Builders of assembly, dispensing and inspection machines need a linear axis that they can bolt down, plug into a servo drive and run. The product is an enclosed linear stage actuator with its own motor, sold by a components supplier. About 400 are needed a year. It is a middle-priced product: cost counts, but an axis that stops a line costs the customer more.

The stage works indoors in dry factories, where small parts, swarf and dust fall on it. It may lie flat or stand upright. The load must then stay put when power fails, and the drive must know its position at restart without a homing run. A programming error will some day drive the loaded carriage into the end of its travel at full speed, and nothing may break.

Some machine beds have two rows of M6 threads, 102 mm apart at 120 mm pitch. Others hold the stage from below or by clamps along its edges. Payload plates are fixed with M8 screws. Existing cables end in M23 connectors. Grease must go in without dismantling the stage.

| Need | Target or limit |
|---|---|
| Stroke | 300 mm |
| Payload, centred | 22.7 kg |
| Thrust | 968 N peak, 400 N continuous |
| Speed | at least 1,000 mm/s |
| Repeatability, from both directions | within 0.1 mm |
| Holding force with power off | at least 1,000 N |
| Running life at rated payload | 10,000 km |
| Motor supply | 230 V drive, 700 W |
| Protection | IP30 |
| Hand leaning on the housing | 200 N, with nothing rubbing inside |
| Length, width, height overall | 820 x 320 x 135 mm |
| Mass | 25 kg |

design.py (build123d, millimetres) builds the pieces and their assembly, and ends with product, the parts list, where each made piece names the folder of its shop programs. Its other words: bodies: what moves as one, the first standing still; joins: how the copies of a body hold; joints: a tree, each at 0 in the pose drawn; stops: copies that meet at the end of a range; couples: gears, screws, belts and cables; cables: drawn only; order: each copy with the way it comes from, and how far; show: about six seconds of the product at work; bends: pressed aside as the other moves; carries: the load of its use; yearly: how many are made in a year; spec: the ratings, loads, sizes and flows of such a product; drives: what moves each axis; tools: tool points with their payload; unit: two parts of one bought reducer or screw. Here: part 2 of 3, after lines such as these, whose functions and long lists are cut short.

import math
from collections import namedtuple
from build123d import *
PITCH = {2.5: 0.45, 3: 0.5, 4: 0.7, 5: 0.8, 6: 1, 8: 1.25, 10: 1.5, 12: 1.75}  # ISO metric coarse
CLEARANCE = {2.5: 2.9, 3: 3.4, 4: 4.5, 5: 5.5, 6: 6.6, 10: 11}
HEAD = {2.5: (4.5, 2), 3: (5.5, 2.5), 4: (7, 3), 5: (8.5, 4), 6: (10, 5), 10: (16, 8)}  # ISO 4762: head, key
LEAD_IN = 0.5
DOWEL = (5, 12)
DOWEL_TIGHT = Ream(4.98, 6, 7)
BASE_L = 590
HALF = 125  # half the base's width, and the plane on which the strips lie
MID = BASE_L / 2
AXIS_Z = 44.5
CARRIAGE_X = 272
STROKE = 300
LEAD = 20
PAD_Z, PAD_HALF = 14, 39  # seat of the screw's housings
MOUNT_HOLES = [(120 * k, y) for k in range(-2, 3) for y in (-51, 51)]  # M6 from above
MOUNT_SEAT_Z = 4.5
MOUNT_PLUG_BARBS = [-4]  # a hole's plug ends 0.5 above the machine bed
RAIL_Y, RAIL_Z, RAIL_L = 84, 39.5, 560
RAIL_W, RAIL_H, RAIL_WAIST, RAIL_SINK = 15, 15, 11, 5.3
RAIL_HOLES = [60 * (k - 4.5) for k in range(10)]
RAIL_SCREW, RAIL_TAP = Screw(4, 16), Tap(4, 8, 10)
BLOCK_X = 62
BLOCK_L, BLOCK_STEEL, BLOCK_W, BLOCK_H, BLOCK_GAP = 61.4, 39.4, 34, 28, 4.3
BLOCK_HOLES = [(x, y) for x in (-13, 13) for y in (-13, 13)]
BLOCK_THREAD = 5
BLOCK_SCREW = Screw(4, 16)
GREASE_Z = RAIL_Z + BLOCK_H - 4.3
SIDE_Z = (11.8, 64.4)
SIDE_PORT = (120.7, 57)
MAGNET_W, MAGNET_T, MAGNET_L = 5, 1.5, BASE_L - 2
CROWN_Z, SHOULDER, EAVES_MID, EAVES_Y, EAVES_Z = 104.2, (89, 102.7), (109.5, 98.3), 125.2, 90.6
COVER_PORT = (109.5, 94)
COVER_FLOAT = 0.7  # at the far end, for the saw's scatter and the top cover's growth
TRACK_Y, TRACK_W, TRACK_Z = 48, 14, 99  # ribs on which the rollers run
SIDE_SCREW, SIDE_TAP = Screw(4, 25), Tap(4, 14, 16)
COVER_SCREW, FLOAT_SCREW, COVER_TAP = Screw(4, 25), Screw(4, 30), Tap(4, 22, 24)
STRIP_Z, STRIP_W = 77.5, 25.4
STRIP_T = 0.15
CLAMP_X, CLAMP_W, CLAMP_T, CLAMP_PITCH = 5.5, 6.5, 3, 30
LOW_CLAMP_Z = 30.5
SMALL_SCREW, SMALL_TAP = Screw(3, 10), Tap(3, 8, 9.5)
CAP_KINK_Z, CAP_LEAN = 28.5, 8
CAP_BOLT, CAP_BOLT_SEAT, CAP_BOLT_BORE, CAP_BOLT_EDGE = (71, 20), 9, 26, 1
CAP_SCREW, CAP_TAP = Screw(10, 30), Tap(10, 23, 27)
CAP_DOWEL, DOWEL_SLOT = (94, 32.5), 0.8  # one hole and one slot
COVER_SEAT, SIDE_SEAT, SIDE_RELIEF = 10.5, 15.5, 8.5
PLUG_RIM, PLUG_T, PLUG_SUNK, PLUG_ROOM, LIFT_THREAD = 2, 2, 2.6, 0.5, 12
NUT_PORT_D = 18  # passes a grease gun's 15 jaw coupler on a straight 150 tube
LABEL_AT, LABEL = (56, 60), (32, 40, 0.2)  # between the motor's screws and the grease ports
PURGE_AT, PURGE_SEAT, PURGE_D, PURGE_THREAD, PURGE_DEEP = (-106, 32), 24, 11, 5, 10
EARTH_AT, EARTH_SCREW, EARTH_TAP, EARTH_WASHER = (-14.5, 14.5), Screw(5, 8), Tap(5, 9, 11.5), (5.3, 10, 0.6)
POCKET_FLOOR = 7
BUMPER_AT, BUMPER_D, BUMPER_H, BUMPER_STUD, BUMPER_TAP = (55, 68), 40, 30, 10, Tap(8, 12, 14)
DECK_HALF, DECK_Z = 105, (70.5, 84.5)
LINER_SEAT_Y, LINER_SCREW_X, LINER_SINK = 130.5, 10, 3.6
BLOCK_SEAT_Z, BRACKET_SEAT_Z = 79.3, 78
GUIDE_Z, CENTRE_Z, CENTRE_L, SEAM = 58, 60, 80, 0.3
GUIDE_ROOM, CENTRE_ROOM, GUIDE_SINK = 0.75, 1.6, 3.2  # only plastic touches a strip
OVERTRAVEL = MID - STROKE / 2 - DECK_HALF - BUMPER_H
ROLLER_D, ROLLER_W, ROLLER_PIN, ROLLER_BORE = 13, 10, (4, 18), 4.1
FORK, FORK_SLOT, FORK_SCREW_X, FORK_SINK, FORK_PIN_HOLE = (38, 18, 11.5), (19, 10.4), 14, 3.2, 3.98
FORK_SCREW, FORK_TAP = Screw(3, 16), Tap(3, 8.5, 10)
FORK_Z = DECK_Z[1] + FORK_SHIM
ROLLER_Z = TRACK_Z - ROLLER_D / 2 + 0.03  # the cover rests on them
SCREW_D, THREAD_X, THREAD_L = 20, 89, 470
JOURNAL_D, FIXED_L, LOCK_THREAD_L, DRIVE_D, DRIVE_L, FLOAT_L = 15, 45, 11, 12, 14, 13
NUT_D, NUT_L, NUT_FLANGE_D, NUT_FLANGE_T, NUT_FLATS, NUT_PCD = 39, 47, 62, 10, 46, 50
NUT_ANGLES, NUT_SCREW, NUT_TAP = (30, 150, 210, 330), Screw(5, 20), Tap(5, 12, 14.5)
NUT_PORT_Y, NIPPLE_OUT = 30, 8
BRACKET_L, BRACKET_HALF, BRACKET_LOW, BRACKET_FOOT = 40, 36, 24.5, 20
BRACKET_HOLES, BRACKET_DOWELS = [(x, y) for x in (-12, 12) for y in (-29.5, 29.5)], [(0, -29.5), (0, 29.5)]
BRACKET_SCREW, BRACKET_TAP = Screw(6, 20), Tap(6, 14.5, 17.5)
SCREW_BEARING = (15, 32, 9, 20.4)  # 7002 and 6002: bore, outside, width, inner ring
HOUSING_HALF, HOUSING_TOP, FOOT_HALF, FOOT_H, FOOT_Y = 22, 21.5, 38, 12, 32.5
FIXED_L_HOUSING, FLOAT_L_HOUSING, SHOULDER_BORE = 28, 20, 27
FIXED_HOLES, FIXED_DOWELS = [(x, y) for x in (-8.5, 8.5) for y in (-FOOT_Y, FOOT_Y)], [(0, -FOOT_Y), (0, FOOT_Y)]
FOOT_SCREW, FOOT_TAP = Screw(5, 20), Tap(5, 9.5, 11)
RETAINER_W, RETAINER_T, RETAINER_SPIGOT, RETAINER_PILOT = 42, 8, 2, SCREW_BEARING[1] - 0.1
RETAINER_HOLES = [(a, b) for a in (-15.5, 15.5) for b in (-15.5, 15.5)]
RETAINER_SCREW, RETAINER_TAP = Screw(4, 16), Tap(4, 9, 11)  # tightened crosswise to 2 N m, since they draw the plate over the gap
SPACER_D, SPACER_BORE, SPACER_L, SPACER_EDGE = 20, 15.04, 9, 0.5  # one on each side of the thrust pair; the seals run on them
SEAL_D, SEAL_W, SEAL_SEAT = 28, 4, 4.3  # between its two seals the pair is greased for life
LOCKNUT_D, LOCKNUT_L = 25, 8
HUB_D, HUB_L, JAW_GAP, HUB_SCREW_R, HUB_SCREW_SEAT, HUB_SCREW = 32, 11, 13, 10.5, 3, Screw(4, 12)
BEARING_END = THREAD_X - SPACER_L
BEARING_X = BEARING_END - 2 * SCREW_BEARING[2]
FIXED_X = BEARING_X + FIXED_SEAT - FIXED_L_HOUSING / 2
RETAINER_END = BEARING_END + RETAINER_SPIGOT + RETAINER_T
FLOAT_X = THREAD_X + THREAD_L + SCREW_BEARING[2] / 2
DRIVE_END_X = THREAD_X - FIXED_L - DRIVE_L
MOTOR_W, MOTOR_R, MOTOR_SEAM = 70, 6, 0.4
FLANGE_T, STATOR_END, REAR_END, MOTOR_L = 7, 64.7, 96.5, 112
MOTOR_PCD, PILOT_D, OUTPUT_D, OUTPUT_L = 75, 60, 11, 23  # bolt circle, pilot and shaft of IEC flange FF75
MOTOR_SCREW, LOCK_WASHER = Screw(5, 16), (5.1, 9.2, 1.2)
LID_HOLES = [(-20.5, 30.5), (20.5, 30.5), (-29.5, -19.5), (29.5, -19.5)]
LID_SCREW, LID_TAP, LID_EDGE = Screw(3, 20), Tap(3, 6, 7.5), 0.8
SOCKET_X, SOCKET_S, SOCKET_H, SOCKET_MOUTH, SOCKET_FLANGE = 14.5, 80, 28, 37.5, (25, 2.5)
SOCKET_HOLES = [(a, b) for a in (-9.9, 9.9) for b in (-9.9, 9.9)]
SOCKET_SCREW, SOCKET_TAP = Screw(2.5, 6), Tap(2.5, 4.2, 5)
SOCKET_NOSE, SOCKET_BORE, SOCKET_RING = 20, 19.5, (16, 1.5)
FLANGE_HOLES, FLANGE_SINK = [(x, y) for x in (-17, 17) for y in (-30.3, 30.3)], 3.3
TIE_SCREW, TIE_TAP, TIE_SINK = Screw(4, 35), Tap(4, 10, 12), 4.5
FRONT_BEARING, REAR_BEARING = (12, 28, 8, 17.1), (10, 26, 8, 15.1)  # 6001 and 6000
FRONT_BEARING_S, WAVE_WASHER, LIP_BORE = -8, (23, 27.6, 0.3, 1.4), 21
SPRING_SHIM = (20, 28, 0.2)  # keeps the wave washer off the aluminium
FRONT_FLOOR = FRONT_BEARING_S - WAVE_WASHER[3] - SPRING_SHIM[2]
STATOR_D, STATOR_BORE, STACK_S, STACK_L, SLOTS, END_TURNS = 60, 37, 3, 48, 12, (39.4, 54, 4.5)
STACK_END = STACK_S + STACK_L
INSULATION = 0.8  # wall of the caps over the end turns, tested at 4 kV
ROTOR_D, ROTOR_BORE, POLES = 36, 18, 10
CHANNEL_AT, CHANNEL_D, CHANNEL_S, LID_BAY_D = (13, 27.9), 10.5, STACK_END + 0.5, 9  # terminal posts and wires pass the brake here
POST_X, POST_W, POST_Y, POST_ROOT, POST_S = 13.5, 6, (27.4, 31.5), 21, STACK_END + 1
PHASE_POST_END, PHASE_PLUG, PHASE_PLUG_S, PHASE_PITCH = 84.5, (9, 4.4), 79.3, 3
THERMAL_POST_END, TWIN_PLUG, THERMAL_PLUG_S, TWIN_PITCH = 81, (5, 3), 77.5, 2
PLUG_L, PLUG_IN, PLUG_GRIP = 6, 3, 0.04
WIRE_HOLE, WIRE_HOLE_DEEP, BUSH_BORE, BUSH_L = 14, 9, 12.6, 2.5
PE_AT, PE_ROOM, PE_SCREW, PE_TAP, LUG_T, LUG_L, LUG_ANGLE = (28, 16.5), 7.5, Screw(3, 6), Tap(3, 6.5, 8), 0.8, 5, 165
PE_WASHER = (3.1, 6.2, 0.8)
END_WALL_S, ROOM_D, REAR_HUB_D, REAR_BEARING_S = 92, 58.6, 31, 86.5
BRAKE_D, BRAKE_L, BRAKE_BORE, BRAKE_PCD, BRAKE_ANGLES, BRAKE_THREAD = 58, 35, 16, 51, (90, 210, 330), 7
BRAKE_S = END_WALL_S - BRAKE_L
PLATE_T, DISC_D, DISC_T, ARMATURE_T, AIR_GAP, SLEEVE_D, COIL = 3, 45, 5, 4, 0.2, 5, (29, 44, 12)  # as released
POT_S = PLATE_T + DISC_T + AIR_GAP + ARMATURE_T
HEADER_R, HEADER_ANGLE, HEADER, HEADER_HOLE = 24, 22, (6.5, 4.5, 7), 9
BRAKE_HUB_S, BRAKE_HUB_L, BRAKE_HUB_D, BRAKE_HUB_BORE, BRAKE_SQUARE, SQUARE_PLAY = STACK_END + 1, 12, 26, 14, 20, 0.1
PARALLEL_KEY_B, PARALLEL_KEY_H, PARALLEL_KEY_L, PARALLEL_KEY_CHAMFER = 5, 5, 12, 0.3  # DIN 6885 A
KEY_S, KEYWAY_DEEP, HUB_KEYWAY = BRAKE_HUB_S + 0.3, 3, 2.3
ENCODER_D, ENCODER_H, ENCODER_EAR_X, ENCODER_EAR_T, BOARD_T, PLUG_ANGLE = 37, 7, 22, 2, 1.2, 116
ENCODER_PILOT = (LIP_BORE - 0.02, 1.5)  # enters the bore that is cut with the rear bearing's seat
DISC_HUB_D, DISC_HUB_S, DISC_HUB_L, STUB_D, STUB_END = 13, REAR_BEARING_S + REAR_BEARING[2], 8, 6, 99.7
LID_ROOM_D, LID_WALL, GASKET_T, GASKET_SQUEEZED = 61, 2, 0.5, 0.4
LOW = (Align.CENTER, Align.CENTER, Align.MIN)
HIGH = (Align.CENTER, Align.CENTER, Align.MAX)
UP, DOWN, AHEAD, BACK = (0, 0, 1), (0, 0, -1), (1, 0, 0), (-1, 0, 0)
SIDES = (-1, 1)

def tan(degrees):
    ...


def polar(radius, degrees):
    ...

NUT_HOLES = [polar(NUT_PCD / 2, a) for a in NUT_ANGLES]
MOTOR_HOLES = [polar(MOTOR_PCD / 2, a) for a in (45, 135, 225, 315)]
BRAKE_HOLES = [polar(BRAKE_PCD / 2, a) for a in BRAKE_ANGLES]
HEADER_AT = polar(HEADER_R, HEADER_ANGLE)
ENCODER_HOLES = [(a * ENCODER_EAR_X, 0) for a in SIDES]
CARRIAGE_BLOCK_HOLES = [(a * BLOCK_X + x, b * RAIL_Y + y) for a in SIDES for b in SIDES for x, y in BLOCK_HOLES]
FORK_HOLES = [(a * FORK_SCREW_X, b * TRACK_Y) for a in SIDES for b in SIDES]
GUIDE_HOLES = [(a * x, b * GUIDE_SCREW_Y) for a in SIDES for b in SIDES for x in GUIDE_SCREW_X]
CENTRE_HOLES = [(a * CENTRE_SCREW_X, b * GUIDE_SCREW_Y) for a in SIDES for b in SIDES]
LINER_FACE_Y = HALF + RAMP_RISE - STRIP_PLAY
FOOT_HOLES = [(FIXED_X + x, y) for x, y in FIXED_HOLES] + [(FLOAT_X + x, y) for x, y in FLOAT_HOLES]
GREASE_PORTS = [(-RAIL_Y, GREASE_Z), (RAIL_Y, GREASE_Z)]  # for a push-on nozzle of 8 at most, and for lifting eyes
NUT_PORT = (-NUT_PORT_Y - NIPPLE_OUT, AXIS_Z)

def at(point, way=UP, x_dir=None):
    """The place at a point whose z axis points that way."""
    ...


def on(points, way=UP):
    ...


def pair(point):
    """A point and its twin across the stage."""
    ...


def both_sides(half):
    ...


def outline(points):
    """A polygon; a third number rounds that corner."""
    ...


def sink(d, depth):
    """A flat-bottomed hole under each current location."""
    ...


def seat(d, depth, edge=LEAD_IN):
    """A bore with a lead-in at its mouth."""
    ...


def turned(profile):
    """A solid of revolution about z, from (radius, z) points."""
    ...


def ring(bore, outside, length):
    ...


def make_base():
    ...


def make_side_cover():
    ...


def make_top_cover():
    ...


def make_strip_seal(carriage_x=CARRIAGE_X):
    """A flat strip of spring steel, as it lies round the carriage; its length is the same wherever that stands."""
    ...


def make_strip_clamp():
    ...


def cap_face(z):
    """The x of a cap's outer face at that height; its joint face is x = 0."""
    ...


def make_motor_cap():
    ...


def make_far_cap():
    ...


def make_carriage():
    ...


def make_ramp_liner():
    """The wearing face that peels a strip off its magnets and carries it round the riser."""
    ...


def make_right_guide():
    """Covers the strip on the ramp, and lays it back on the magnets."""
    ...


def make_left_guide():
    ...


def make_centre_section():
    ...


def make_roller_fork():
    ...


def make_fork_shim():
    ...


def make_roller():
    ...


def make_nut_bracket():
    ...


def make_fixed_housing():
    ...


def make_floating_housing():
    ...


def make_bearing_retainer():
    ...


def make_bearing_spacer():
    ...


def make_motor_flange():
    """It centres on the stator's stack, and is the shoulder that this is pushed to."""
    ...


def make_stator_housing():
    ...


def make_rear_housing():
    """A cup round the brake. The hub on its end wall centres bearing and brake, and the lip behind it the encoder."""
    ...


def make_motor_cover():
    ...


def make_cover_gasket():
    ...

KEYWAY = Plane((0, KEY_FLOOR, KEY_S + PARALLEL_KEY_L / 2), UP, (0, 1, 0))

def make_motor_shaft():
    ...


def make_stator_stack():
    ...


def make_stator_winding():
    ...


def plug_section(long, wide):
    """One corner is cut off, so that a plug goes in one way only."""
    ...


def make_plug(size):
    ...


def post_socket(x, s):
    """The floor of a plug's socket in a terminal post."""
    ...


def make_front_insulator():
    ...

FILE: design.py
def make_rear_insulator():
    """Two posts carry the phases and the thermal switch's leads past the brake, to end under the sockets."""
    with BuildPart() as cap:
        with Locations((0, 0, STACK_END)):
            add(make_front_insulator())
        root = STACK_END + END_TURNS[2] + INSULATION
        for x, end, size, s in ((POST_X, PHASE_POST_END, PHASE_PLUG, PHASE_PLUG_S), (-POST_X, THERMAL_POST_END, TWIN_PLUG, THERMAL_PLUG_S)):
            side = outline([(POST_ROOT, POST_S), (POST_Y[1], POST_S), (POST_Y[1], end), (POST_Y[0], end), (POST_Y[0], root), (POST_ROOT, root)])
            extrude(Plane.YZ.offset(x) * side, amount=POST_W / 2, both=True)
            extrude(post_socket(x, s) * plug_section(*size), amount=PLUG_IN, mode=Mode.SUBTRACT)
        with Locations((0, 0, STACK_END)):
            add(ring(*END_TURNS), mode=Mode.SUBTRACT)
    return cap.part


def make_rotor():
    with BuildPart() as rotor:
        with BuildSketch():
            Circle(ROTOR_D / 2)
            Circle(ROTOR_BORE / 2, mode=Mode.SUBTRACT)
            with PolarLocations(ROTOR_D / 2, POLES):
                Rectangle(6, 1.2, mode=Mode.SUBTRACT)  # between the magnets
        extrude(amount=STACK_L)
    return rotor.part


def make_brake_body():
    """Friction plate, three sleeves and the magnet pot, with springs in its outer pole. The bore in its back is the pilot, and shuts the rear bearing in."""
    (inner, outer, high), hub = COIL, REAR_BEARING_S - BRAKE_S - 0.1
    with BuildPart() as body:
        add(ring(BRAKE_HUB_D + 2, BRAKE_D, PLATE_T))
        with Locations((0, 0, POT_S)):
            add(ring(BRAKE_BORE, BRAKE_D, BRAKE_L - POT_S))
            add(ring(inner, outer, high + 0.5), mode=Mode.SUBTRACT)
        with PolarLocations(BRAKE_PCD / 2, 3, start_angle=30):
            Cylinder(SLEEVE_D / 2, POT_S, align=LOW)
        with on([(0, 0, BRAKE_L)]):
            seat(REAR_HUB_D, BRAKE_L - hub)
            sink(LIP_BORE + 1, BRAKE_L - hub + 1)
        with on([(*p, BRAKE_L) for p in BRAKE_HOLES]):
            sink(SMALL_SCREW.d, BRAKE_THREAD)
    return body.part


def make_brake_coil():
    with BuildPart() as coil:
        with Locations((0, 0, POT_S + 0.5)):
            add(ring(*COIL))
    return coil.part


def make_brake_header():
    with BuildPart() as header:
        Box(*HEADER, align=LOW)
        extrude(Plane.XY.offset(HEADER[2] - PLUG_IN) * plug_section(*TWIN_PLUG), amount=PLUG_IN, mode=Mode.SUBTRACT)
    return header.part


def make_brake_armature():
    with BuildPart() as plate:
        with BuildSketch(Plane.XY.offset(POT_S)):
            Circle(BRAKE_D / 2 - 0.5)
            Circle(BRAKE_BORE / 2, mode=Mode.SUBTRACT)
            with PolarLocations(BRAKE_PCD / 2 + SLEEVE_D / 2, 3, start_angle=30):
                SlotCenterToCenter(SLEEVE_D, SLEEVE_D + 0.1, mode=Mode.SUBTRACT)
        extrude(amount=-ARMATURE_T)
    return plate.part


def make_brake_disc():
    """It slides on the square hub, and so finds its own place between plate and armature."""
    with BuildPart() as disc:
        with BuildSketch(Plane.XY.offset(PLATE_T + AIR_GAP / 2)):
            Circle(DISC_D / 2)
            RectangleRounded(BRAKE_SQUARE + SQUARE_PLAY, BRAKE_SQUARE + SQUARE_PLAY, 1, rotation=45, mode=Mode.SUBTRACT)
        extrude(amount=DISC_T)
    return disc.part


def make_brake_hub():
    with BuildPart() as hub:
        with BuildSketch():
            Rectangle(BRAKE_SQUARE, BRAKE_SQUARE, rotation=45)
            Circle(BRAKE_HUB_D / 2, mode=Mode.INTERSECT)
        extrude(amount=BRAKE_HUB_L)
        chamfer(hub.edges().group_by(Axis.Z)[-1], LEAD_IN)
        Hole(BRAKE_HUB_BORE / 2)
        Box(PARALLEL_KEY_B, BRAKE_HUB_BORE / 2 + HUB_KEYWAY, BRAKE_HUB_L, align=(Align.CENTER, Align.MIN, Align.MIN), mode=Mode.SUBTRACT)
    return hub.part


def make_parallel_key_key():
    with BuildPart() as key:
        with BuildSketch():
            SlotOverall(PARALLEL_KEY_L, PARALLEL_KEY_B)
        extrude(amount=PARALLEL_KEY_H)
        chamfer(key.faces().sort_by(Axis.Z)[0].edges() + key.faces().sort_by(Axis.Z)[-1].edges(), PARALLEL_KEY_CHAMFER)
    return key.part


def make_encoder_case():
    with BuildPart() as case:
        with BuildSketch():
            SlotCenterToCenter(2 * ENCODER_EAR_X, 7)
            Circle(ENCODER_D / 2)
            with Locations(*ENCODER_HOLES):
                Circle(CLEARANCE[SOCKET_SCREW.d] / 2, mode=Mode.SUBTRACT)
        extrude(amount=ENCODER_EAR_T)
        add(ring(ENCODER_D - 3, ENCODER_D, ENCODER_H))
        Cylinder(ENCODER_PILOT[0] / 2, ENCODER_PILOT[1], align=HIGH)
        Hole(DISC_HUB_D / 2 + 1)
    return case.part


def make_encoder_disc():
    """One screw draws its hub onto the rear bearing's inner ring, which sets the gap to the board."""
    hub, bore, hole, stub = DISC_HUB_D / 2, STUB_D / 2, CLEARANCE[3] / 2, STUB_END - DISC_HUB_S + 0.5
    return turned([(bore + LEAD_IN, 0), (hub, 0), (hub, DISC_HUB_L - 1), (15, DISC_HUB_L - 1), (15, DISC_HUB_L), (hole, DISC_HUB_L), (hole, stub), (bore, stub), (bore, LEAD_IN)])


def make_encoder_board():
    with BuildPart() as board:
        Cylinder(ENCODER_D / 2, BOARD_T, align=LOW)
        Hole(3.5)  # for the disc's screw
        with Locations((-10, 0, BOARD_T)):
            Box(8, 8, 1.2, align=LOW)  # interpolator and turn counter
        with Locations((-2, 10, BOARD_T), (-2, -10, BOARD_T), (5, 10, BOARD_T)):
            Box(4, 5, 1.5, align=LOW)  # line driver, memory and regulator
        with Locations((13.5, 0, BOARD_T)):
            Box(6, 10, 4, align=LOW)
        with Locations((14.5, 0, BOARD_T + 2)):
            Box(4, 8.4, 2.8, mode=Mode.SUBTRACT)
    return board.part


def make_encoder_plug():
    with BuildPart() as plug:
        with Locations((16, 0, BOARD_T + 2)):
            Box(7, 8.44, 2.8)  # held by friction
    return plug.part


def make_earth_lug():
    with BuildPart() as lug:
        with BuildSketch():
            Circle(2.9)
            Rectangle(LUG_L, 2.8, align=(Align.MIN, Align.CENTER))
            Circle(1.6, mode=Mode.SUBTRACT)
        extrude(amount=LUG_T)
        with Locations((LUG_L, 0, 0)):
            Cylinder(1.4, 3, align=LOW)
    return lug.part


def make_wire_bush():
    """Its rim is trapped under the socket, inside the O-ring."""
    body, rim = WIRE_HOLE / 2 - 0.1, SOCKET_RING[0] / 2 - 0.2
    return turned([(BUSH_BORE / 2, -BUSH_L), (body - 0.2, -BUSH_L), (body, 0.8 - BUSH_L), (body, 0), (rim, 0), (rim, 1.1), (BUSH_BORE / 2, 1.1)])


def make_socket_elbow():
    """Right-angle M23 receptacle on a swivel flange; y is up, and the mouth looks along z."""
    wide, thick = SOCKET_FLANGE
    upright = Plane.XZ.rotated((180, 0, 0))
    with BuildPart() as elbow:
        with BuildSketch(upright):
            RectangleRounded(wide, wide, 2.5)
        extrude(amount=thick)
        with Locations(upright):
            add(turned([(0, 0), (10.8, 0), (10.8, 8.5), (10.2, 8.5), (10.2, 9.3), (11, 9.3), (11, SOCKET_H), (0, SOCKET_H)]))
        with Locations(Location((0, 17.5, 0), (25, 0, 0))):
            Box(wide, 0.4, 2 * wide, mode=Mode.SUBTRACT)  # slanting seam between neck and hood
        with Locations(upright):
            Cylinder(10.6, SOCKET_H, align=LOW)
        with on([(a * 10, 13, 5.2) for a in SIDES], (0, 1, 0)):
            add(turned([(0, 0), (2.3, 0), (1.9, 17, 1.8), (0, 17)]))  # ribs up the hood's sides
        with Locations((0, SOCKET_H, 0)):
            add(turned([(0, -11.3), (11.7, -11.3, 0.5), (11.7, 6), (12.5, 7), (12.5, SOCKET_NOSE), (0, SOCKET_NOSE)]))
            with Locations((0, 0, 13)):
                with PolarLocations(12.5, 24):
                    Box(0.6, 0.8, 8, mode=Mode.SUBTRACT)  # grip ribs
        with on([(0, SOCKET_H, SOCKET_NOSE)]):
            sink(17, SOCKET_NOSE + 9)
        with on([(0, 0, 0)], (0, -1, 0)):
            sink(14, SOCKET_H)
            sink(SOCKET_RING[0] + 2.5 * SOCKET_RING[1], 0.8 * SOCKET_RING[1])
        with on([(x, thick, z) for x, z in SOCKET_HOLES], (0, 1, 0)):
            sink(CLEARANCE[SOCKET_SCREW.d], thick)
    return elbow.part


def make_socket_nose():
    """M23 x 1 thread and quick-lock flats."""
    end = SOCKET_MOUTH - SOCKET_NOSE
    with BuildPart() as nose:
        add(turned([(SOCKET_BORE / 2, 0), (12.3, 0), (12.3, 1.5), (11, 1.5), (11, 2.5), (12.3, 2.5), (12.3, 3.5), (11.5, 4.3), (11.5, 11), (10.8, 11),
                    (10.8, 12), (11.5, 12), (11.5, end - 0.6), (10.9, end), (SOCKET_BORE / 2, end)]))
        with Locations((0, 0, 12)):
            with PolarLocations(11.8, 3, start_angle=30):
                Box(2, 9, end, align=LOW, mode=Mode.SUBTRACT)
    return nose.part


def socket_insert(pins):
    end = SOCKET_MOUTH - SOCKET_NOSE - 0.5
    with BuildPart() as insert:
        add(turned([(0, 0), (SOCKET_BORE / 2, 0), (SOCKET_BORE / 2, end), (SOCKET_BORE / 2 - 0.9, end), (SOCKET_BORE / 2 - 0.9, 8), (0, 8)]))
        with Locations((0, SOCKET_BORE / 2 - 1, 0)):
            Box(2, 1.6, end, align=LOW)  # key
        for radius, count, d, first in pins:
            with PolarLocations(radius, count, start_angle=first):
                Cylinder(d / 2, end - 2, align=LOW)
    return insert.part


def make_power_insert():
    return socket_insert([(5.8, 4, 2, 45), (2.4, 4, 1, 0)])


def make_feedback_insert():
    return socket_insert([(6.6, 11, 1, 8), (3.2, 6, 1, 0)])


# ---------------------------------------------------------------- bought: guides, screw and coupling

def rail_section(play=0):
    wide, waist, high = RAIL_W / 2 + play, RAIL_WAIST / 2 + play, RAIL_H
    return outline(both_sides([(wide, -play), (wide, 0.45 * high), (waist, 0.58 * high), (waist, 0.68 * high), (wide, 0.8 * high),
                               (wide, 0.95 * high + play), (wide - 0.05 * high, high + play)]))


def make_rail():
    with BuildPart() as rail:
        extrude(Plane.YZ * rail_section(), amount=RAIL_L / 2, both=True)
        with Locations(*[(x, 0, RAIL_H) for x in RAIL_HOLES]):
            CounterBoreHole(CLEARANCE[4] / 2, 3.75, RAIL_SINK)
    return rail.part


def make_guide_block():
    with BuildPart() as block:
        with Locations((0, 0, BLOCK_GAP)):
            Box(BLOCK_STEEL, BLOCK_W, BLOCK_H - BLOCK_GAP, align=LOW)
            Box(BLOCK_L, BLOCK_W - 1, BLOCK_H - BLOCK_GAP - 0.6, align=LOW)  # ball returns and wipers
        extrude(Plane.YZ * rail_section(0.05), amount=BLOCK_L, both=True, mode=Mode.SUBTRACT)
        with on([(*p, BLOCK_H) for p in BLOCK_HOLES]):
            sink(BLOCK_SCREW.d, BLOCK_THREAD)
        with on([(BLOCK_L / 2, 0, GREASE_Z - RAIL_Z)], AHEAD):
            sink(4, 6)
    return block.part


def make_block_nipple():
    with BuildPart() as nipple:
        add(turned([(0.6, -4), (2, -4), (2, 4), (2.6, 5), (2.6, 6), (1.4, 7.5), (0.6, 7.5)]))
        with BuildSketch():
            RegularPolygon(3, 6, major_radius=False)
            Circle(0.6, mode=Mode.SUBTRACT)
        extrude(amount=2.5)
    return nipple.part


def make_nut_nipple():
    """DIN 71412 C; the head points along x."""
    with BuildPart() as nipple:
        Cylinder(3, 5.5, align=HIGH)
        with BuildSketch():
            RegularPolygon(4.5, 6, major_radius=False, rotation=30)
        extrude(amount=12.5)
        with on([(0, 0, NIPPLE_OUT)], AHEAD):
            add(turned([(0, 0), (3, 0), (3, 4.5), (2.45, 5.9), (2.45, 7.3), (3.25, 8.3), (3.25, 9.4), (1.6, 12), (0, 12)]))
    return nipple.part


def make_ball_screw():
    """z = 0 is the shoulder that the fixed bearings are drawn to."""
    journal, drive, groove = JOURNAL_D / 2, DRIVE_D / 2, THREAD_L + SCREW_BEARING[2]
    start, end, runout = -FIXED_L - DRIVE_L, THREAD_L + FLOAT_L, LOCK_THREAD_L - FIXED_L
    return turned([(0, start), (drive - LEAD_IN, start), (drive, start + LEAD_IN), (drive, -FIXED_L), (journal - LEAD_IN, -FIXED_L), (journal, LEAD_IN - FIXED_L),
                   (journal, runout), (journal - 0.7, runout), (journal - 0.7, runout + 1.5), (journal, runout + 1.5), (journal, 0),
                   (SCREW_D / 2 - 1, 0), (SCREW_D / 2, 1), (SCREW_D / 2, THREAD_L - 1), (SCREW_D / 2 - 1, THREAD_L), (journal, THREAD_L),
                   (journal, groove), (7.15, groove), (7.15, groove + 1.1), (journal, groove + 1.1), (journal, end - LEAD_IN), (journal - LEAD_IN, end), (0, end)])


def make_ball_nut():
    """z = 0 is the flange's seat; the body lies below it."""
    with BuildPart() as nut:
        with BuildSketch():
            Circle(NUT_FLANGE_D / 2)
            Rectangle(2 * NUT_PORT_Y, NUT_FLATS, mode=Mode.INTERSECT)
            with Locations(*NUT_HOLES):
                Circle(CLEARANCE[NUT_SCREW.d] / 2, mode=Mode.SUBTRACT)
        extrude(amount=NUT_FLANGE_T)
        Cylinder(NUT_D / 2 - 0.01, NUT_L - NUT_FLANGE_T, align=HIGH)
        chamfer(nut.edges().group_by(Axis.Z)[0], 0.8)
        Hole(SCREW_D / 2)
        with on([(NUT_PORT_Y, 0, NUT_FLANGE_T / 2)], AHEAD):
            sink(6, 8)
            sink(3, NUT_PORT_Y)
    return nut.part


def make_shaft_seal():
    """z = 0 is its back; the lip points to the bearings."""
    rim, lip = SEAL_D / 2 + 0.12, SPACER_D / 2 - 0.04
    return turned([(lip + 0.9, 0), (rim, 0), (rim, SEAL_W - LEAD_IN), (rim - 0.3, SEAL_W), (rim - 1.2, SEAL_W), (rim - 1.2, 1.2), (lip + 1.6, 1.2), (lip + 0.7, 3.3), (lip, 3)])


def make_locknut():
    with BuildPart() as nut:
        add(turned([(JOURNAL_D / 2, 0), (LOCKNUT_D / 2, 0), (LOCKNUT_D / 2, LOCKNUT_L - 2), (SPACER_D / 2 + 0.5, LOCKNUT_L), (JOURNAL_D / 2, LOCKNUT_L)]))
        with PolarLocations(LOCKNUT_D / 2, 4):
            Box(4, 4, LOCKNUT_L, align=LOW, mode=Mode.SUBTRACT)
    return nut.part


def make_circlip():
    with BuildPart() as clip:
        with BuildSketch():
            with Locations((0, 0.4)):
                Circle(8.9)
            with Locations((0, -8.3)):
                RectangleRounded(10, 4, 1)
            Circle(7.15, mode=Mode.SUBTRACT)
            Rectangle(3.3, 12, align=(Align.CENTER, Align.MAX), mode=Mode.SUBTRACT)
            with Locations((-3.3, -8.5), (3.3, -8.5)):
                Circle(0.85, mode=Mode.SUBTRACT)
        extrude(amount=1)
    return clip.part


def jaws(angles):
    with BuildSketch() as shape:
        for angle in angles:
            Polygon((0, 0), polar(HUB_D, angle - 22.5), polar(HUB_D, angle + 22.5), align=None)
        Circle(HUB_D / 2, mode=Mode.INTERSECT)
        Circle(8.5, mode=Mode.SUBTRACT)
    return shape.sketch


def make_coupling_hub(bore):
    """Clamp hub: its slit lies on +x, and its screw comes from +y."""
    with BuildPart() as hub:
        Cylinder(HUB_D / 2, HUB_L, align=LOW)
        extrude(Plane.XY.offset(HUB_L) * jaws((90, 270)), amount=JAW_GAP - 1.5)
        with on([(0, 0, 0)], DOWN):
            seat(bore, HUB_L)
        Box(HUB_D, 1.2, HUB_L, align=(Align.MIN, Align.CENTER, Align.MIN), mode=Mode.SUBTRACT)
        with on([(HUB_SCREW_R, HUB_D / 2, HUB_L / 2)], (0, 1, 0)):
            sink(HUB_SCREW.d, HUB_D)
            sink(CLEARANCE[HUB_SCREW.d], HUB_D / 2)
            sink(7.4, HUB_D / 2 - HUB_SCREW_SEAT)
    return hub.part


def make_spider():
    with BuildPart() as spider:
        with BuildSketch():
            Circle(HUB_D / 2 - 0.3)
            add(jaws((0, 90, 180, 270)), mode=Mode.SUBTRACT)
            Circle(6.3, mode=Mode.SUBTRACT)
        extrude(amount=JAW_GAP)
    return spider.part


# ---------------------------------------------------------------- bought: standard parts

def make_cap_screw(screw):
    (head, key), d, tip = HEAD[screw.d], screw.d, min(0.12 * screw.d, 0.6)
    with BuildPart() as piece:
        add(turned([(0, -screw.length), (d / 2 - tip, -screw.length), (d / 2, tip - screw.length), (d / 2, 0), (head / 2, 0),
                    (head / 2, 0.9 * d), (head / 2 - 0.09 * d, d), (0, d)]))
        with BuildSketch(Plane.XY.offset(d)):
            RegularPolygon(key / 2, 6, major_radius=False)
        extrude(amount=-0.55 * d, mode=Mode.SUBTRACT)
    return piece.part


def make_pan_screw(screw):
    d, (head, high) = screw.d, {3: (5.6, 2.4), 5: (9.5, 3.7)}[screw.d]
    with BuildPart() as piece:
        add(turned([(0, -screw.length), (0.38 * d, -screw.length), (d / 2, 0.12 * d - screw.length), (d / 2, 0), (head / 2, 0), (head / 2, high, 0.55 * high), (0, high)]))
        with Locations((0, 0, high)):
            with PolarLocations(0, 2, angular_range=180):
                Box(d, 0.2 * d, 0.6 * high, align=HIGH, mode=Mode.SUBTRACT)
    return piece.part


def make_dowel(d, length):
    return turned([(0, 0), (0.4 * d, 0), (d / 2, d / 10), (d / 2, length - d / 10), (0.4 * d, length), (0, length)])


def make_inner_ring(bearing):
    return ring(bearing[0], bearing[3], bearing[2])


def make_outer_ring(bearing):
    return ring(bearing[3] + 0.6, bearing[1], bearing[2])


def make_lock_washer(bore, outside, thick):
    with BuildPart() as washer:
        add(ring(bore, outside, thick))
        with Locations(Location((outside / 2, 0, thick / 2), (30, 0, 0))):
            Box(outside - bore + 1, 0.3, 4 * thick, mode=Mode.SUBTRACT)
    return washer.part


def make_earth_washer():
    """Its teeth bite through to bare metal."""
    with BuildPart() as washer:
        add(ring(*EARTH_WASHER))
        with PolarLocations(EARTH_WASHER[1] / 2, 8):
            Box(2.4, 1.4, EARTH_WASHER[2], align=LOW, mode=Mode.SUBTRACT)
    return washer.part


def make_wave_washer():
    bore, outside, thick, high = WAVE_WASHER
    wave = (high - thick) / 2
    rims = [Edge.make_spline([(*polar(d / 2, a), wave + wave * math.cos(math.radians(3 * a))) for a in range(0, 360, 10)], periodic=True) for d in (bore, outside)]
    with BuildPart() as washer:
        extrude(Face.make_surface_from_curves(*rims), amount=thick, dir=UP)
    return washer.part


def make_o_ring():
    with BuildPart() as o_ring:
        Torus(sum(SOCKET_RING) / 2, SOCKET_RING[1] / 2)
    return o_ring.part


def make_magnet_strip():
    with BuildPart() as magnet:
        Box(MAGNET_L, MAGNET_T, MAGNET_W)
    return magnet.part


def make_bumper():
    return turned([(0, -BUMPER_STUD), (BUMPER_TAP.d / 2, -BUMPER_STUD), (BUMPER_TAP.d / 2, 0), (BUMPER_D / 2, 0), (BUMPER_D / 2, BUMPER_H, 1), (0, BUMPER_H)])


def make_port_plug(hole, clear, starts=(-8, -5.5, -3)):
    """Its barbs catch in the hole, or in its thread."""
    stem, tip, head = min(clear / 2 - 0.1, hole / 2 - 0.6), hole / 2 + 0.04, hole / 2 + PLUG_RIM
    barbs = [p for z in starts for p in ((stem, z), (tip, z + 1), (tip, z + 2), (stem, z + 2))]
    return turned([(0, 0), (stem - 1, 0), (stem - 1, starts[0]), *barbs, (stem, 0), (head, 0), (head, PLUG_T, 0.5), (0, PLUG_T)])


def make_warning_label():
    with BuildPart() as label:
        with BuildSketch():
            RectangleRounded(*LABEL[:2], 2)
        extrude(amount=LABEL[2])
    return label.part


def make_purge_plug():
    with BuildPart() as plug:
        add(turned([(0, -6), (PURGE_THREAD / 2, -6), (PURGE_THREAD / 2, 0), (PURGE_D / 2, 0), (PURGE_D / 2, 3.5, 0.8), (0, 3.5)]))
        with BuildSketch(Plane.XY.offset(3.5)):
            RegularPolygon(2, 6, major_radius=False)
        extrude(amount=-2.5, mode=Mode.SUBTRACT)
    return plug.part


# ---------------------------------------------------------------- places

CARRIAGE = Location((CARRIAGE_X, 0, 0))
MOTOR = at((-POCKET_FLOOR, 0, AXIS_Z), BACK, (0, -1, 0))
ENDS = [Location(), Location((BASE_L, 0, 0), (0, 0, 180))]
TURNS = [Location((0, 0, 0), (0, 0, 180)), Location()]  # near side, far side
SOCKETS = [MOTOR * Location((x, MOTOR_W / 2, SOCKET_S)) for x in (SOCKET_X, -SOCKET_X)]  # power, feedback
BLOCKS = [CARRIAGE * Location((a * BLOCK_X, b * RAIL_Y, RAIL_Z), (0, 0, 90 - 90 * a)) for a in SIDES for b in SIDES]
CLAMPS = [at((x, a * (HALF + STRIP_T), STRIP_Z), (0, a, 0), UP) for a in SIDES for x in (-CLAMP_X, BASE_L + CLAMP_X)]
CLAMPS.append(at((-CLAMP_X, -HALF, LOW_CLAMP_Z), (0, -1, 0), UP))
SCREW_HUB = at((DRIVE_END_X + HUB_L, 0, AXIS_Z), BACK, (0, -1, 0))
MOTOR_HUB = at((DRIVE_END_X - JAW_GAP - HUB_L, 0, AXIS_Z), AHEAD, UP)
HUB_SCREW_AT = at((HUB_SCREW_R, HUB_SCREW_SEAT, HUB_L / 2), (0, 1, 0))
BOARD = MOTOR * Location((0, 0, REAR_END + ENCODER_H), (0, 0, PLUG_ANGLE))
BRAKE_HEADER = MOTOR * Location((*HEADER_AT, END_WALL_S), (0, 0, HEADER_ANGLE + 90))


def on_axis(x):
    return at((x, 0, AXIS_Z), AHEAD, (0, 1, 0))


def in_motor(s):
    return MOTOR * Location((0, 0, s))


def spread(place, points, z, way=UP):
    return [place * at((*p, z), way) for p in points]


def copies(places, piece):
    return [place * piece for place in places]


if __name__ == "__main__":
    small_screw, dowel = make_cap_screw(SMALL_SCREW), make_dowel(*DOWEL)
    flange_x = CARRIAGE_X + BRACKET_L / 2
    bolts = [end * at((-CAP_BOLT_SEAT, *p), BACK) for end in ENDS for p in pair(CAP_BOLT)]
    motor_bolts = spread(MOTOR, MOTOR_HOLES, FLANGE_T)
    earth = at((EARTH_AT[0], -HALF, EARTH_AT[1]), (0, -1, 0))
    plugs = [end * at((cap_face(p[1]) + PLUG_SUNK, *p), BACK) for end, ports in zip(ENDS, (GREASE_PORTS, GREASE_PORTS + [NUT_PORT])) for p in ports]
    seals = [on_axis(FIXED_X - FIXED_L_HOUSING / 2 + SEAL_SEAT - SEAL_W), at((RETAINER_END - SEAL_SEAT + SEAL_W, 0, AXIS_Z), BACK)]
    twin_plugs = [MOTOR * post_socket(-POST_X, THERMAL_PLUG_S), BRAKE_HEADER * Location((0, 0, HEADER[2] - PLUG_IN))]
    magnets = [(MID, a * (HALF - MAGNET_T / 2), z) for z in (SIDE_Z[1] + MAGNET_W / 2, EAVES_Z - MAGNET_W / 2) for a in SIDES]
    mouth = Location((0, SOCKET_H, SOCKET_NOSE))
    assembly = Compound(children=[
        Location((MID, 0, 0)) * make_base(),  # Base-1
        *copies([Location((MID + x, y, MOUNT_SEAT_Z)) for x, y in MOUNT_HOLES], make_port_plug(CLEARANCE[6], CLEARANCE[6], MOUNT_PLUG_BARBS)),  # Bed plug
        *copies([Location((MID, a * RAIL_Y, RAIL_Z)) for a in SIDES], make_rail()),  # Rail
        *copies([Location((MID + x, a * RAIL_Y, RAIL_Z + RAIL_H - RAIL_SINK)) for a in SIDES for x in RAIL_HOLES], make_cap_screw(RAIL_SCREW)),  # Rail screw
        *copies([end * at((DOWEL_TIGHT.depth, *p), BACK) for end in ENDS for p in pair(CAP_DOWEL)], dowel),  # Cap dowel
        *copies(spread(Location((FIXED_X, 0, 0)), FIXED_DOWELS, PAD_Z - DOWEL_TIGHT.depth), dowel),  # Housing dowel
        *copies([Location((MID, 0, 0)) * turn for turn in TURNS], make_side_cover()),  # Side cover
        Location() * make_top_cover(),  # Top cover-1
        *copies([Location(p) for p in magnets], make_magnet_strip()),  # Magnet strip
        *copies([Location((CARRIAGE_X, 0, STRIP_Z), (turn, 0, 0)) for turn in (180, 0)], make_strip_seal()),  # Strip seal
        *copies(CLAMPS, make_strip_clamp()),  # Strip clamp
        *copies([clamp * Location((a * CLAMP_PITCH / 2, 0, CLAMP_T)) for clamp in CLAMPS for a in SIDES], small_screw),  # Clamp screw
        ENDS[0] * make_motor_cap(),  # Motor cap-1
        ENDS[1] * make_far_cap(),  # Far cap-1
        *copies(bolts, ring(10.5, 20, 2)),  # Cap washer
        *copies([bolt * Location((0, 0, 2)) for bolt in bolts], make_cap_screw(CAP_SCREW)),  # Cap screw
        *copies([end * at((-SIDE_SEAT, *p), BACK) for end in ENDS for p in pair(SIDE_PORT)], make_cap_screw(SIDE_SCREW)),  # Side screw
        *copies([at((-COVER_SEAT, *p), BACK) for p in pair(COVER_PORT)], make_cap_screw(COVER_SCREW)),  # Cover screw
        *copies([ENDS[1] * at((-COVER_SEAT - COVER_FLOAT, *p), BACK) for p in pair(COVER_PORT)], make_cap_screw(FLOAT_SCREW)),  # Floating cover screw
        *copies([end * at((0, *p), AHEAD) for end in ENDS for p in pair(BUMPER_AT)], make_bumper()),  # Bumper
        *copies(plugs[:-1], make_port_plug(LIFT_THREAD, LIFT_THREAD - PITCH[LIFT_THREAD])),  # Port plug
        plugs[-1] * make_port_plug(NUT_PORT_D, NUT_PORT_D),  # Nut port plug-1
        at((-PURGE_SEAT, *PURGE_AT), BACK) * make_purge_plug(),  # Purge plug-1
        *copies([at((cap_face(p[1]), *p), (-1, 0, tan(CAP_LEAN)), (0, -1, 0)) for p in pair(LABEL_AT)], make_warning_label()),  # Warning label
        earth * make_earth_washer(),  # Earth washer-1
        earth * Location((0, 0, EARTH_WASHER[2])) * make_pan_screw(EARTH_SCREW),  # Earth screw-1
        CARRIAGE * make_carriage(),  # Carriage-1
        *copies(BLOCKS, make_guide_block()),  # Guide block
        *copies([block * at((BLOCK_L / 2, 0, GREASE_Z - RAIL_Z), AHEAD, (0, 1, 0)) for block in BLOCKS], make_block_nipple()),  # Block nipple
        *copies(spread(CARRIAGE, CARRIAGE_BLOCK_HOLES, BLOCK_SEAT_Z), make_cap_screw(BLOCK_SCREW)),  # Block screw
        *copies([CARRIAGE * turn for turn in TURNS], make_ramp_liner()),  # Ramp liner
        *copies([CARRIAGE * turn * at((a * LINER_SCREW_X, LINER_FACE_Y - LINER_SINK, STRIP_Z), (0, 1, 0)) for turn in TURNS for a in SIDES], small_screw),  # Liner screw
        *copies([CARRIAGE * turn for turn in TURNS], make_right_guide()),  # Right guide
        *copies([CARRIAGE * turn for turn in TURNS], make_left_guide()),  # Left guide

        *copies([CARRIAGE * turn for turn in TURNS], make_centre_section()),  # Centre section
        *copies(spread(CARRIAGE, GUIDE_HOLES, GUIDE_Z + GUIDE_SINK, DOWN), small_screw),  # Guide screw
        *copies(spread(CARRIAGE, CENTRE_HOLES, CENTRE_Z, DOWN), small_screw),  # Centre screw
        *copies([Location((CARRIAGE_X, a * TRACK_Y, DECK_Z[1])) for a in SIDES], make_fork_shim()),  # Fork shim
        *copies([Location((CARRIAGE_X, a * TRACK_Y, FORK_Z)) for a in SIDES], make_roller_fork()),  # Roller fork
        *copies([at((CARRIAGE_X, a * TRACK_Y, ROLLER_Z), (0, 1, 0), UP) for a in SIDES], make_roller()),  # Roller
        *copies([at((CARRIAGE_X, a * TRACK_Y - FORK[1] / 2, ROLLER_Z), (0, 1, 0)) for a in SIDES], make_dowel(*ROLLER_PIN)),  # Roller pin
        *copies(spread(CARRIAGE, FORK_HOLES, FORK_Z + FORK[2] - FORK_SINK), make_cap_screw(FORK_SCREW)),  # Fork screw
        Location((CARRIAGE_X, 0, AXIS_Z)) * make_nut_bracket(),  # Nut bracket-1
        *copies(spread(CARRIAGE, BRACKET_DOWELS, DECK_Z[0] - DOWEL_TIGHT.depth), dowel),  # Bracket dowel
        *copies(spread(CARRIAGE, BRACKET_HOLES, BRACKET_SEAT_Z), make_cap_screw(BRACKET_SCREW)),  # Bracket screw
        on_axis(flange_x) * make_ball_nut(),  # Ball nut-1
        *copies(spread(on_axis(flange_x), NUT_HOLES, NUT_FLANGE_T), make_cap_screw(NUT_SCREW)),  # Nut screw
        at((flange_x + NUT_FLANGE_T / 2, NUT_PORT_Y, AXIS_Z), (0, 1, 0), AHEAD) * make_nut_nipple(),  # Nut nipple-1
        on_axis(THREAD_X) * make_ball_screw(),  # Ball screw-1
        Location((FIXED_X, 0, AXIS_Z)) * make_fixed_housing(),  # Fixed housing-1
        *copies([on_axis(BEARING_X + k * SCREW_BEARING[2]) for k in (0, 1)], make_inner_ring(SCREW_BEARING)),  # Thrust bearing inner
        *copies([on_axis(BEARING_X + k * SCREW_BEARING[2]) for k in (0, 1)], make_outer_ring(SCREW_BEARING)),  # Thrust bearing outer
        at((BEARING_END + RETAINER_SPIGOT, 0, AXIS_Z), BACK, UP) * make_bearing_retainer(),  # Bearing retainer-1
        *copies(spread(on_axis(RETAINER_END), RETAINER_HOLES, 0), make_cap_screw(RETAINER_SCREW)),  # Retainer screw
        *copies([on_axis(BEARING_X - SPACER_L), on_axis(BEARING_END)], make_bearing_spacer()),  # Bearing spacer
        *copies(seals, make_shaft_seal()),  # Bearing seal
        on_axis(BEARING_X - SPACER_L - LOCKNUT_L) * make_locknut(),  # Locknut-1
        Location((FLOAT_X, 0, AXIS_Z)) * make_floating_housing(),  # Floating housing-1
        on_axis(THREAD_X + THREAD_L) * make_inner_ring(SCREW_BEARING),  # Floating bearing inner-1
        on_axis(THREAD_X + THREAD_L) * make_outer_ring(SCREW_BEARING),  # Floating bearing outer-1
        on_axis(THREAD_X + THREAD_L + SCREW_BEARING[2]) * make_circlip(),  # Circlip-1
        *copies(spread(Location(), FOOT_HOLES, PAD_Z + FOOT_H), make_cap_screw(FOOT_SCREW)),  # Housing screw
        SCREW_HUB * make_coupling_hub(DRIVE_D),  # Screw hub-1
        MOTOR_HUB * make_coupling_hub(OUTPUT_D),  # Motor hub-1
        *copies([SCREW_HUB * HUB_SCREW_AT, MOTOR_HUB * HUB_SCREW_AT], make_cap_screw(HUB_SCREW)),  # Hub screw
        on_axis(DRIVE_END_X - JAW_GAP) * make_spider(),  # Spider-1
        MOTOR * make_motor_flange(),  # Motor flange-1
        MOTOR * make_stator_housing(),  # Stator housing-1
        MOTOR * make_rear_housing(),  # Rear housing-1
        MOTOR * make_motor_cover(),  # Motor cover-1
        MOTOR * make_motor_shaft(),  # Motor shaft-1
        in_motor(REAR_END - (GASKET_T - GASKET_SQUEEZED) / 2) * make_cover_gasket(),  # Cover gasket-1
        in_motor(STACK_S) * make_stator_stack(),  # Stator stack-1
        in_motor(STACK_S) * make_stator_winding(),  # Stator winding-1
        MOTOR * at((0, 0, STACK_S), DOWN) * make_front_insulator(),  # Front insulator-1
        MOTOR * make_rear_insulator(),  # Rear insulator-1
        MOTOR * post_socket(POST_X, PHASE_PLUG_S) * make_plug(PHASE_PLUG),  # Phase plug-1
        *copies(twin_plugs, make_plug(TWIN_PLUG)),  # Twin plug
        in_motor(STACK_S) * make_rotor(),  # Rotor-1
        in_motor(FRONT_FLOOR) * ring(*SPRING_SHIM),  # Spring shim-1
        in_motor(FRONT_BEARING_S - WAVE_WASHER[3]) * make_wave_washer(),  # Wave washer-1
        in_motor(FRONT_BEARING_S) * make_inner_ring(FRONT_BEARING),  # Front bearing inner-1
        in_motor(FRONT_BEARING_S) * make_outer_ring(FRONT_BEARING),  # Front bearing outer-1
        in_motor(REAR_BEARING_S) * make_inner_ring(REAR_BEARING),  # Rear bearing inner-1
        in_motor(REAR_BEARING_S) * make_outer_ring(REAR_BEARING),  # Rear bearing outer-1
        in_motor(BRAKE_S) * make_brake_body(),  # Brake body-1
        in_motor(BRAKE_S) * make_brake_coil(),  # Brake coil-1
        in_motor(BRAKE_S) * make_brake_armature(),  # Brake armature-1
        in_motor(BRAKE_S) * make_brake_disc(),  # Brake disc-1
        BRAKE_HEADER * make_brake_header(),  # Brake header-1
        in_motor(BRAKE_HUB_S) * make_brake_hub(),  # Brake hub-1
        MOTOR * KEYWAY.location * make_parallel_key_key(),  # Brake key-1
        *copies(spread(MOTOR, BRAKE_HOLES, REAR_END), small_screw),  # Brake screw
        in_motor(REAR_END) * make_encoder_case(),  # Encoder case-1
        in_motor(DISC_HUB_S) * make_encoder_disc(),  # Encoder disc-1
        in_motor(DISC_HUB_S + DISC_HUB_L) * small_screw,  # Disc screw-1
        BOARD * make_encoder_board(),  # Encoder board-1
        BOARD * make_encoder_plug(),  # Encoder plug-1
        *copies(spread(MOTOR, ENCODER_HOLES, REAR_END + ENCODER_EAR_T), make_cap_screw(SOCKET_SCREW)),  # Encoder screw
        MOTOR * Location((*PE_AT, REAR_END), (0, 0, LUG_ANGLE)) * make_earth_lug(),  # Earth lug-1
        MOTOR * Location((*PE_AT, REAR_END + LUG_T)) * make_lock_washer(*PE_WASHER),  # Lug washer-1
        MOTOR * Location((*PE_AT, REAR_END + LUG_T + PE_WASHER[2])) * make_cap_screw(PE_SCREW),  # Lug screw-1
        *copies(spread(MOTOR, FLANGE_HOLES, FLANGE_SINK, DOWN), small_screw),  # Flange screw
        *copies(spread(MOTOR, MOTOR_HOLES, REAR_END - TIE_SINK), make_cap_screw(TIE_SCREW)),  # Tie screw
        *copies(spread(MOTOR, LID_HOLES, MOTOR_L), make_pan_screw(LID_SCREW)),  # Motor cover screw
        *copies([socket * at((0, 0, 0), (0, 1, 0)) for socket in SOCKETS], make_wire_bush()),  # Wire bush
        *copies(SOCKETS, make_socket_elbow()),  # Socket elbow
        *copies([socket * mouth for socket in SOCKETS], make_socket_nose()),  # Socket nose
        SOCKETS[0] * mouth * make_power_insert(),  # Power insert-1
        SOCKETS[1] * mouth * make_feedback_insert(),  # Feedback insert-1
        *copies([socket * at((0, 0.4 * SOCKET_RING[1], 0), (0, 1, 0)) for socket in SOCKETS], make_o_ring()),  # Socket O-ring
        *copies([socket * at((x, SOCKET_FLANGE[1], z), (0, 1, 0)) for socket in SOCKETS for x, z in SOCKET_HOLES], make_cap_screw(SOCKET_SCREW)),  # Socket screw
        *copies(motor_bolts, make_lock_washer(*LOCK_WASHER)),  # Lock washer
        *copies([bolt * Location((0, 0, LOCK_WASHER[2])) for bolt in motor_bolts], make_cap_screw(MOTOR_SCREW)),  # Motor screw
    ])


# ---------------------------------------------------------------- product

def names(piece, *numbers):
    """Copies 1 to n of a piece, or first to last."""
    first, last = numbers if len(numbers) == 2 else (1, numbers[0])
    return [f"{piece}-{k}" for k in range(first, last + 1)]


def made(folder, material, finish, **more):
    return {"folder": folder, "material": material, "finish": finish, **more}


def bought(name, material, finish, grams, **more):
    return {"bought": name, "material": material, "finish": finish, "grams": grams, **more}


def socket_screw(screw, finish="stainless steel"):
    return {"bought": f"ISO4762 M{screw.d}x{screw.length}", "finish": finish}


def thread(male, d, start, end, pitch=None):
    return {"male": male, "d": d, "pitch": pitch or PITCH[d], "from": list(start), "to": list(end)}


def put(pieces, way, travel):
    return {"put": pieces if isinstance(pieces, list) else [pieces], "from": list(way), "travel": travel}


def lead(d, finish, *points):
    """A wire inside the motor, through (x, y, z) and a direction in the motor's own frame."""
    return {"d": d, "finish": finish, "through": [["frame", [-POCKET_FLOOR - z, -x, AXIS_Z + y], [-dz, -dx, dy]] for (x, y, z), (dx, dy, dz) in points]}


def from_socket(x, rise, s):
    """The start of a wire: out of a socket's insert, round the elbow and down through the housing's roof."""
    y = MOTOR_W / 2 + SOCKET_H + rise
    return [((x, y, SOCKET_S + SOCKET_NOSE), DOWN), ((x, y, s + 9), DOWN), ((x, y - 9, s), (0, -1, 0))]


def to_post(x, s, rise):
    """Down to a plug on one of the stator's posts."""
    return from_socket(x, rise, s) + [((x, POST_Y[1] - PLUG_IN + PLUG_L, s), (0, -1, 0))]


def past_brake(x, s):
    """Down behind a post, and along the channel to the room under the cover."""
    lane = (0.93 * x, CHANNEL_AT[1] + 0.6)
    return from_socket(x, -2, s) + [((x, POST_Y[1] + 1, s), (0, -1, 0)), ((*lane, s + 5), UP), ((*lane, REAR_END + 2), UP)]


def over_to(point, z, back):
    """Along the cover, through a place that lies so far back, and down onto a terminal."""
    return [((point[0] - back[0], point[1] + back[1], z + 4), (0.6, -0.8, 0)), ((*point, z), DOWN)]


LUG = [a + b for a, b in zip(PE_AT, polar(LUG_L, LUG_ANGLE))]
BRAKE_PINS = [[a + b for a, b in zip(HEADER_AT, polar(k * TWIN_PITCH / 2, HEADER_ANGLE + 90))] for k in SIDES]
BEHIND_POST = PHASE_POST_END + 0.75
EXTRUDED, BILLET, SATIN, BLACK = "aluminium 6063-T6", "aluminium 6061-T6", "aluminium", "black paint"
SCREW_SET = "ball screw and nut 20 x 20, thread 470 long, ends machined to order, preloaded, 11.1 kN, 3500 rpm"
MOTOR_SET = "frameless servo motor 60 x 48, 230 V, 700 W, 2 N m, 4 N m peak, with thermal switch, slot liners and insulating caps"
# Its springs press 380 N on two faces of mean radius 18.8; the coil pulls 500 N across the gap.
BRAKE = "spring-applied holding brake for building into servo motors, 4.1 N m, 24 V 12 W, 58 x 35, floating disc for a square hub 20"
ENCODER = "absolute multi-turn kit encoder 37 mm, 128 sin/cos periods, 8 V 0.5 W"
THRUST_BEARING = "angular contact ball bearing 7002, 15 x 32 x 9, universally matched"
SOCKET = "right-angle M23 motor receptacle with keyed insert, power 630 V 15 A or signal 160 V 3.6 A"
REACH = STROKE / 2 + OVERTRAVEL
TRAVEL = [MID - REACH - CARRIAGE_X, MID + REACH - CARRIAGE_X]
NEAR, FAR = (0, -1, 0), (0, 1, 0)

product = {
    "name": "Enclosed ball screw linear stage",
    "yearly": 400,
    "pieces": {
        "Base": made("base", EXTRUDED, SATIN),
        "Side cover": made("side_cover", EXTRUDED, SATIN),
        "Top cover": made("top_cover", EXTRUDED, SATIN),
        "Motor cap": made("motor_cap", BILLET, BLACK),
        "Far cap": made("far_cap", BILLET, BLACK),
        "Carriage": made("carriage", BILLET, SATIN),
        "Ramp liner": made("ramp_liner", "acetal (POM)", "white plastic"),
        "Right guide": made("right_guide", "acetal (POM)", "white plastic"),
        "Left guide": made("left_guide", "acetal (POM)", "white plastic"),
        "Centre section": made("centre_section", BILLET, SATIN),
        "Strip seal": made("strip_seal", "stainless spring steel 301", "stainless steel", flexible=True),  # full hard, so magnets hold it
        "Strip clamp": made("strip_clamp", "stainless steel 304", "stainless steel"),
        "Roller fork": made("roller_fork", BILLET, "aluminium"),
        "Fork shim": made("fork_shim", "stainless steel 304", "stainless steel"),
        "Roller": made("roller", "acetal (POM)", "white plastic"),
        "Nut bracket": made("nut_bracket", BILLET, "aluminium"),
        "Fixed housing": made("fixed_housing", BILLET, "aluminium"),
        "Floating housing": made("floating_housing", BILLET, "aluminium"),
        "Bearing retainer": made("bearing_retainer", BILLET, "aluminium"),
        "Bearing spacer": made("bearing_spacer", "steel C45", "ground steel"),
        "Motor flange": made("motor_flange", BILLET, BLACK),
        "Stator housing": made("stator_housing", EXTRUDED, BLACK),
        "Rear housing": made("rear_housing", BILLET, BLACK),
        "Motor cover": made("motor_cover", BILLET, BLACK),
        "Motor shaft": made("motor_shaft", "alloy steel 42CrMo4", "ground steel"),
        "Cover gasket": made("cover_gasket", "rubber NBR", "black rubber"),
        "Rail": bought("profile rail 15, 560 long", "bearing steel", "ground steel", 810),
        "Guide block": bought("recirculating ball guide block 15, standard, light preload, 11.4 kN", "bearing steel", "ground steel", 180,
                              threads=[thread(False, 4, (*p, BLOCK_H), (*p, BLOCK_H - BLOCK_THREAD)) for p in BLOCK_HOLES]
                              + [thread(False, 4, (BLOCK_L / 2, 0, GREASE_Z - RAIL_Z), (BLOCK_L / 2 - 6, 0, GREASE_Z - RAIL_Z))]),
        "Block nipple": bought("grease nipple M4, straight", "zinc steel", "zinc steel", 1.3, threads=[thread(True, 4, (0, 0, 0), (0, 0, -4))]),
        "Nut nipple": bought("grease nipple M6, DIN 71412 C, 90 degrees", "zinc steel", "zinc steel", 8.3, threads=[thread(True, 6, (0, 0, 0), (0, 0, -5.5))]),
        "Ball screw": bought(SCREW_SET, "bearing steel", "bright steel", 1140,
                             threads=[thread(True, SCREW_D, (0, 0, 0), (0, 0, THREAD_L), LEAD), thread(True, JOURNAL_D, (0, 0, -FIXED_L), (0, 0, LOCK_THREAD_L - FIXED_L), 1)]),
        "Ball nut": bought(SCREW_SET, "bearing steel", "grey steel", 380,
                           threads=[thread(False, SCREW_D, (0, 0, NUT_FLANGE_T - NUT_L), (0, 0, NUT_FLANGE_T), LEAD),
                                    thread(False, 6, (NUT_PORT_Y, 0, NUT_FLANGE_T / 2), (NUT_PORT_Y - 8, 0, NUT_FLANGE_T / 2))]),
        "Thrust bearing inner": bought(THRUST_BEARING, "bearing steel", "ground steel", 10),
        "Thrust bearing outer": bought(THRUST_BEARING, "bearing steel", "ground steel", 20),
        "Bearing seal": bought("single-lip grease seal 20 x 28 x 4, rubber on a steel ring, no garter spring, 10 m/s", "rubber NBR", "black rubber", 3),
        "Floating bearing inner": {"bought": "BEARING 6002"},
        "Floating bearing outer": {"bought": "BEARING 6002"},
        "Front bearing inner": {"bought": "BEARING 6001"},
        "Front bearing outer": {"bought": "BEARING 6001"},
        "Rear bearing inner": {"bought": "BEARING 6000"},
        "Rear bearing outer": {"bought": "BEARING 6000"},
        "Locknut": bought("self-locking bearing locknut M15x1, 25 x 8", "steel", "blackened steel", 16, threads=[thread(False, JOURNAL_D, (0, 0, 0), (0, 0, LOCKNUT_L), 1)]),
        "Circlip": bought("shaft circlip DIN 471 15 x 1, groove 14.3 x 1.1", "spring steel", "blackened spring steel", 0.7),
        "Screw hub": bought("jaw coupling clamp hub 32, bore 12, 12.5 N m", "aluminium", "aluminium", 24,
                            threads=[thread(False, 4, (HUB_SCREW_R, -0.6, HUB_L / 2), (HUB_SCREW_R, -12, HUB_L / 2))]),
        "Motor hub": bought("jaw coupling clamp hub 32, bore 11, 12.5 N m", "aluminium", "aluminium", 24,
                            threads=[thread(False, 4, (HUB_SCREW_R, -0.6, HUB_L / 2), (HUB_SCREW_R, -12, HUB_L / 2))]),
        "Spider": bought("jaw coupling spider 32, 98 Shore A", "TPU", "red plastic", 5),
        "Stator stack": bought(MOTOR_SET, "laminated silicon steel", "steel", 385),
        "Stator winding": bought(MOTOR_SET, "copper, potted", "copper", 235),
        "Front insulator": bought(MOTOR_SET, "PBT-GF30 V0", "white plastic", 3),
        "Rear insulator": bought(MOTOR_SET, "PBT-GF30 V0", "white plastic", 6),
        "Rotor": bought(MOTOR_SET, "steel ring with neodymium magnets", "nickel", 270),
        "Phase plug": bought("keyed crimp plug, 3 ways, 3 mm pitch, 600 V 8.5 A", "PA6 V0", "black plastic", 0.5),
        "Twin plug": bought("keyed crimp plug, 2 ways, 2 mm pitch, 2 A", "PA6 V0", "white plastic", 0.2),
        "Brake body": bought(BRAKE, "steel", "zinc steel", 375, threads=[thread(False, 3, (*p, BRAKE_L), (*p, BRAKE_L - BRAKE_THREAD)) for p in BRAKE_HOLES]),
        "Brake coil": bought(BRAKE, "copper, potted", "copper", 60),
        "Brake header": bought(BRAKE, "PBT-GF30 V0", "white plastic", 0.3),
        "Brake armature": bought(BRAKE, "steel", "grey steel", 70),
        "Brake disc": bought(BRAKE, "moulded friction material", "dark grey plastic", 12),
        "Brake hub": bought("square brake hub 20 x 12, bore 14, keyway 5", "steel", "zinc steel", 21),
        "Brake key": bought("parallel key DIN6885 A 5 x 5 x 12, steel C45", "steel C45", "bright steel", 2.14),
        "Encoder case": bought(ENCODER, "PBT-GF30", "black plastic", 5),
        "Encoder disc": bought(ENCODER, "stainless steel", "stainless steel", 7),
        "Encoder board": bought(ENCODER, "FR4", "green plastic", 5),
        "Encoder plug": bought("keyed wire-to-board plug, 8 ways, 1 mm pitch", "PA6", "white plastic", 0.3),
        "Earth lug": bought("flag ring terminal M3, 0.5-1.5 mm2", "copper", "tin", 0.4),
        "Wire bush": bought("flanged insulating bush for a 14 hole", "PA6", "white plastic", 0.2),
        "Socket elbow": bought(SOCKET, "zinc", "black paint", 60),
        "Socket nose": bought(SOCKET, "brass", "chrome", 18),
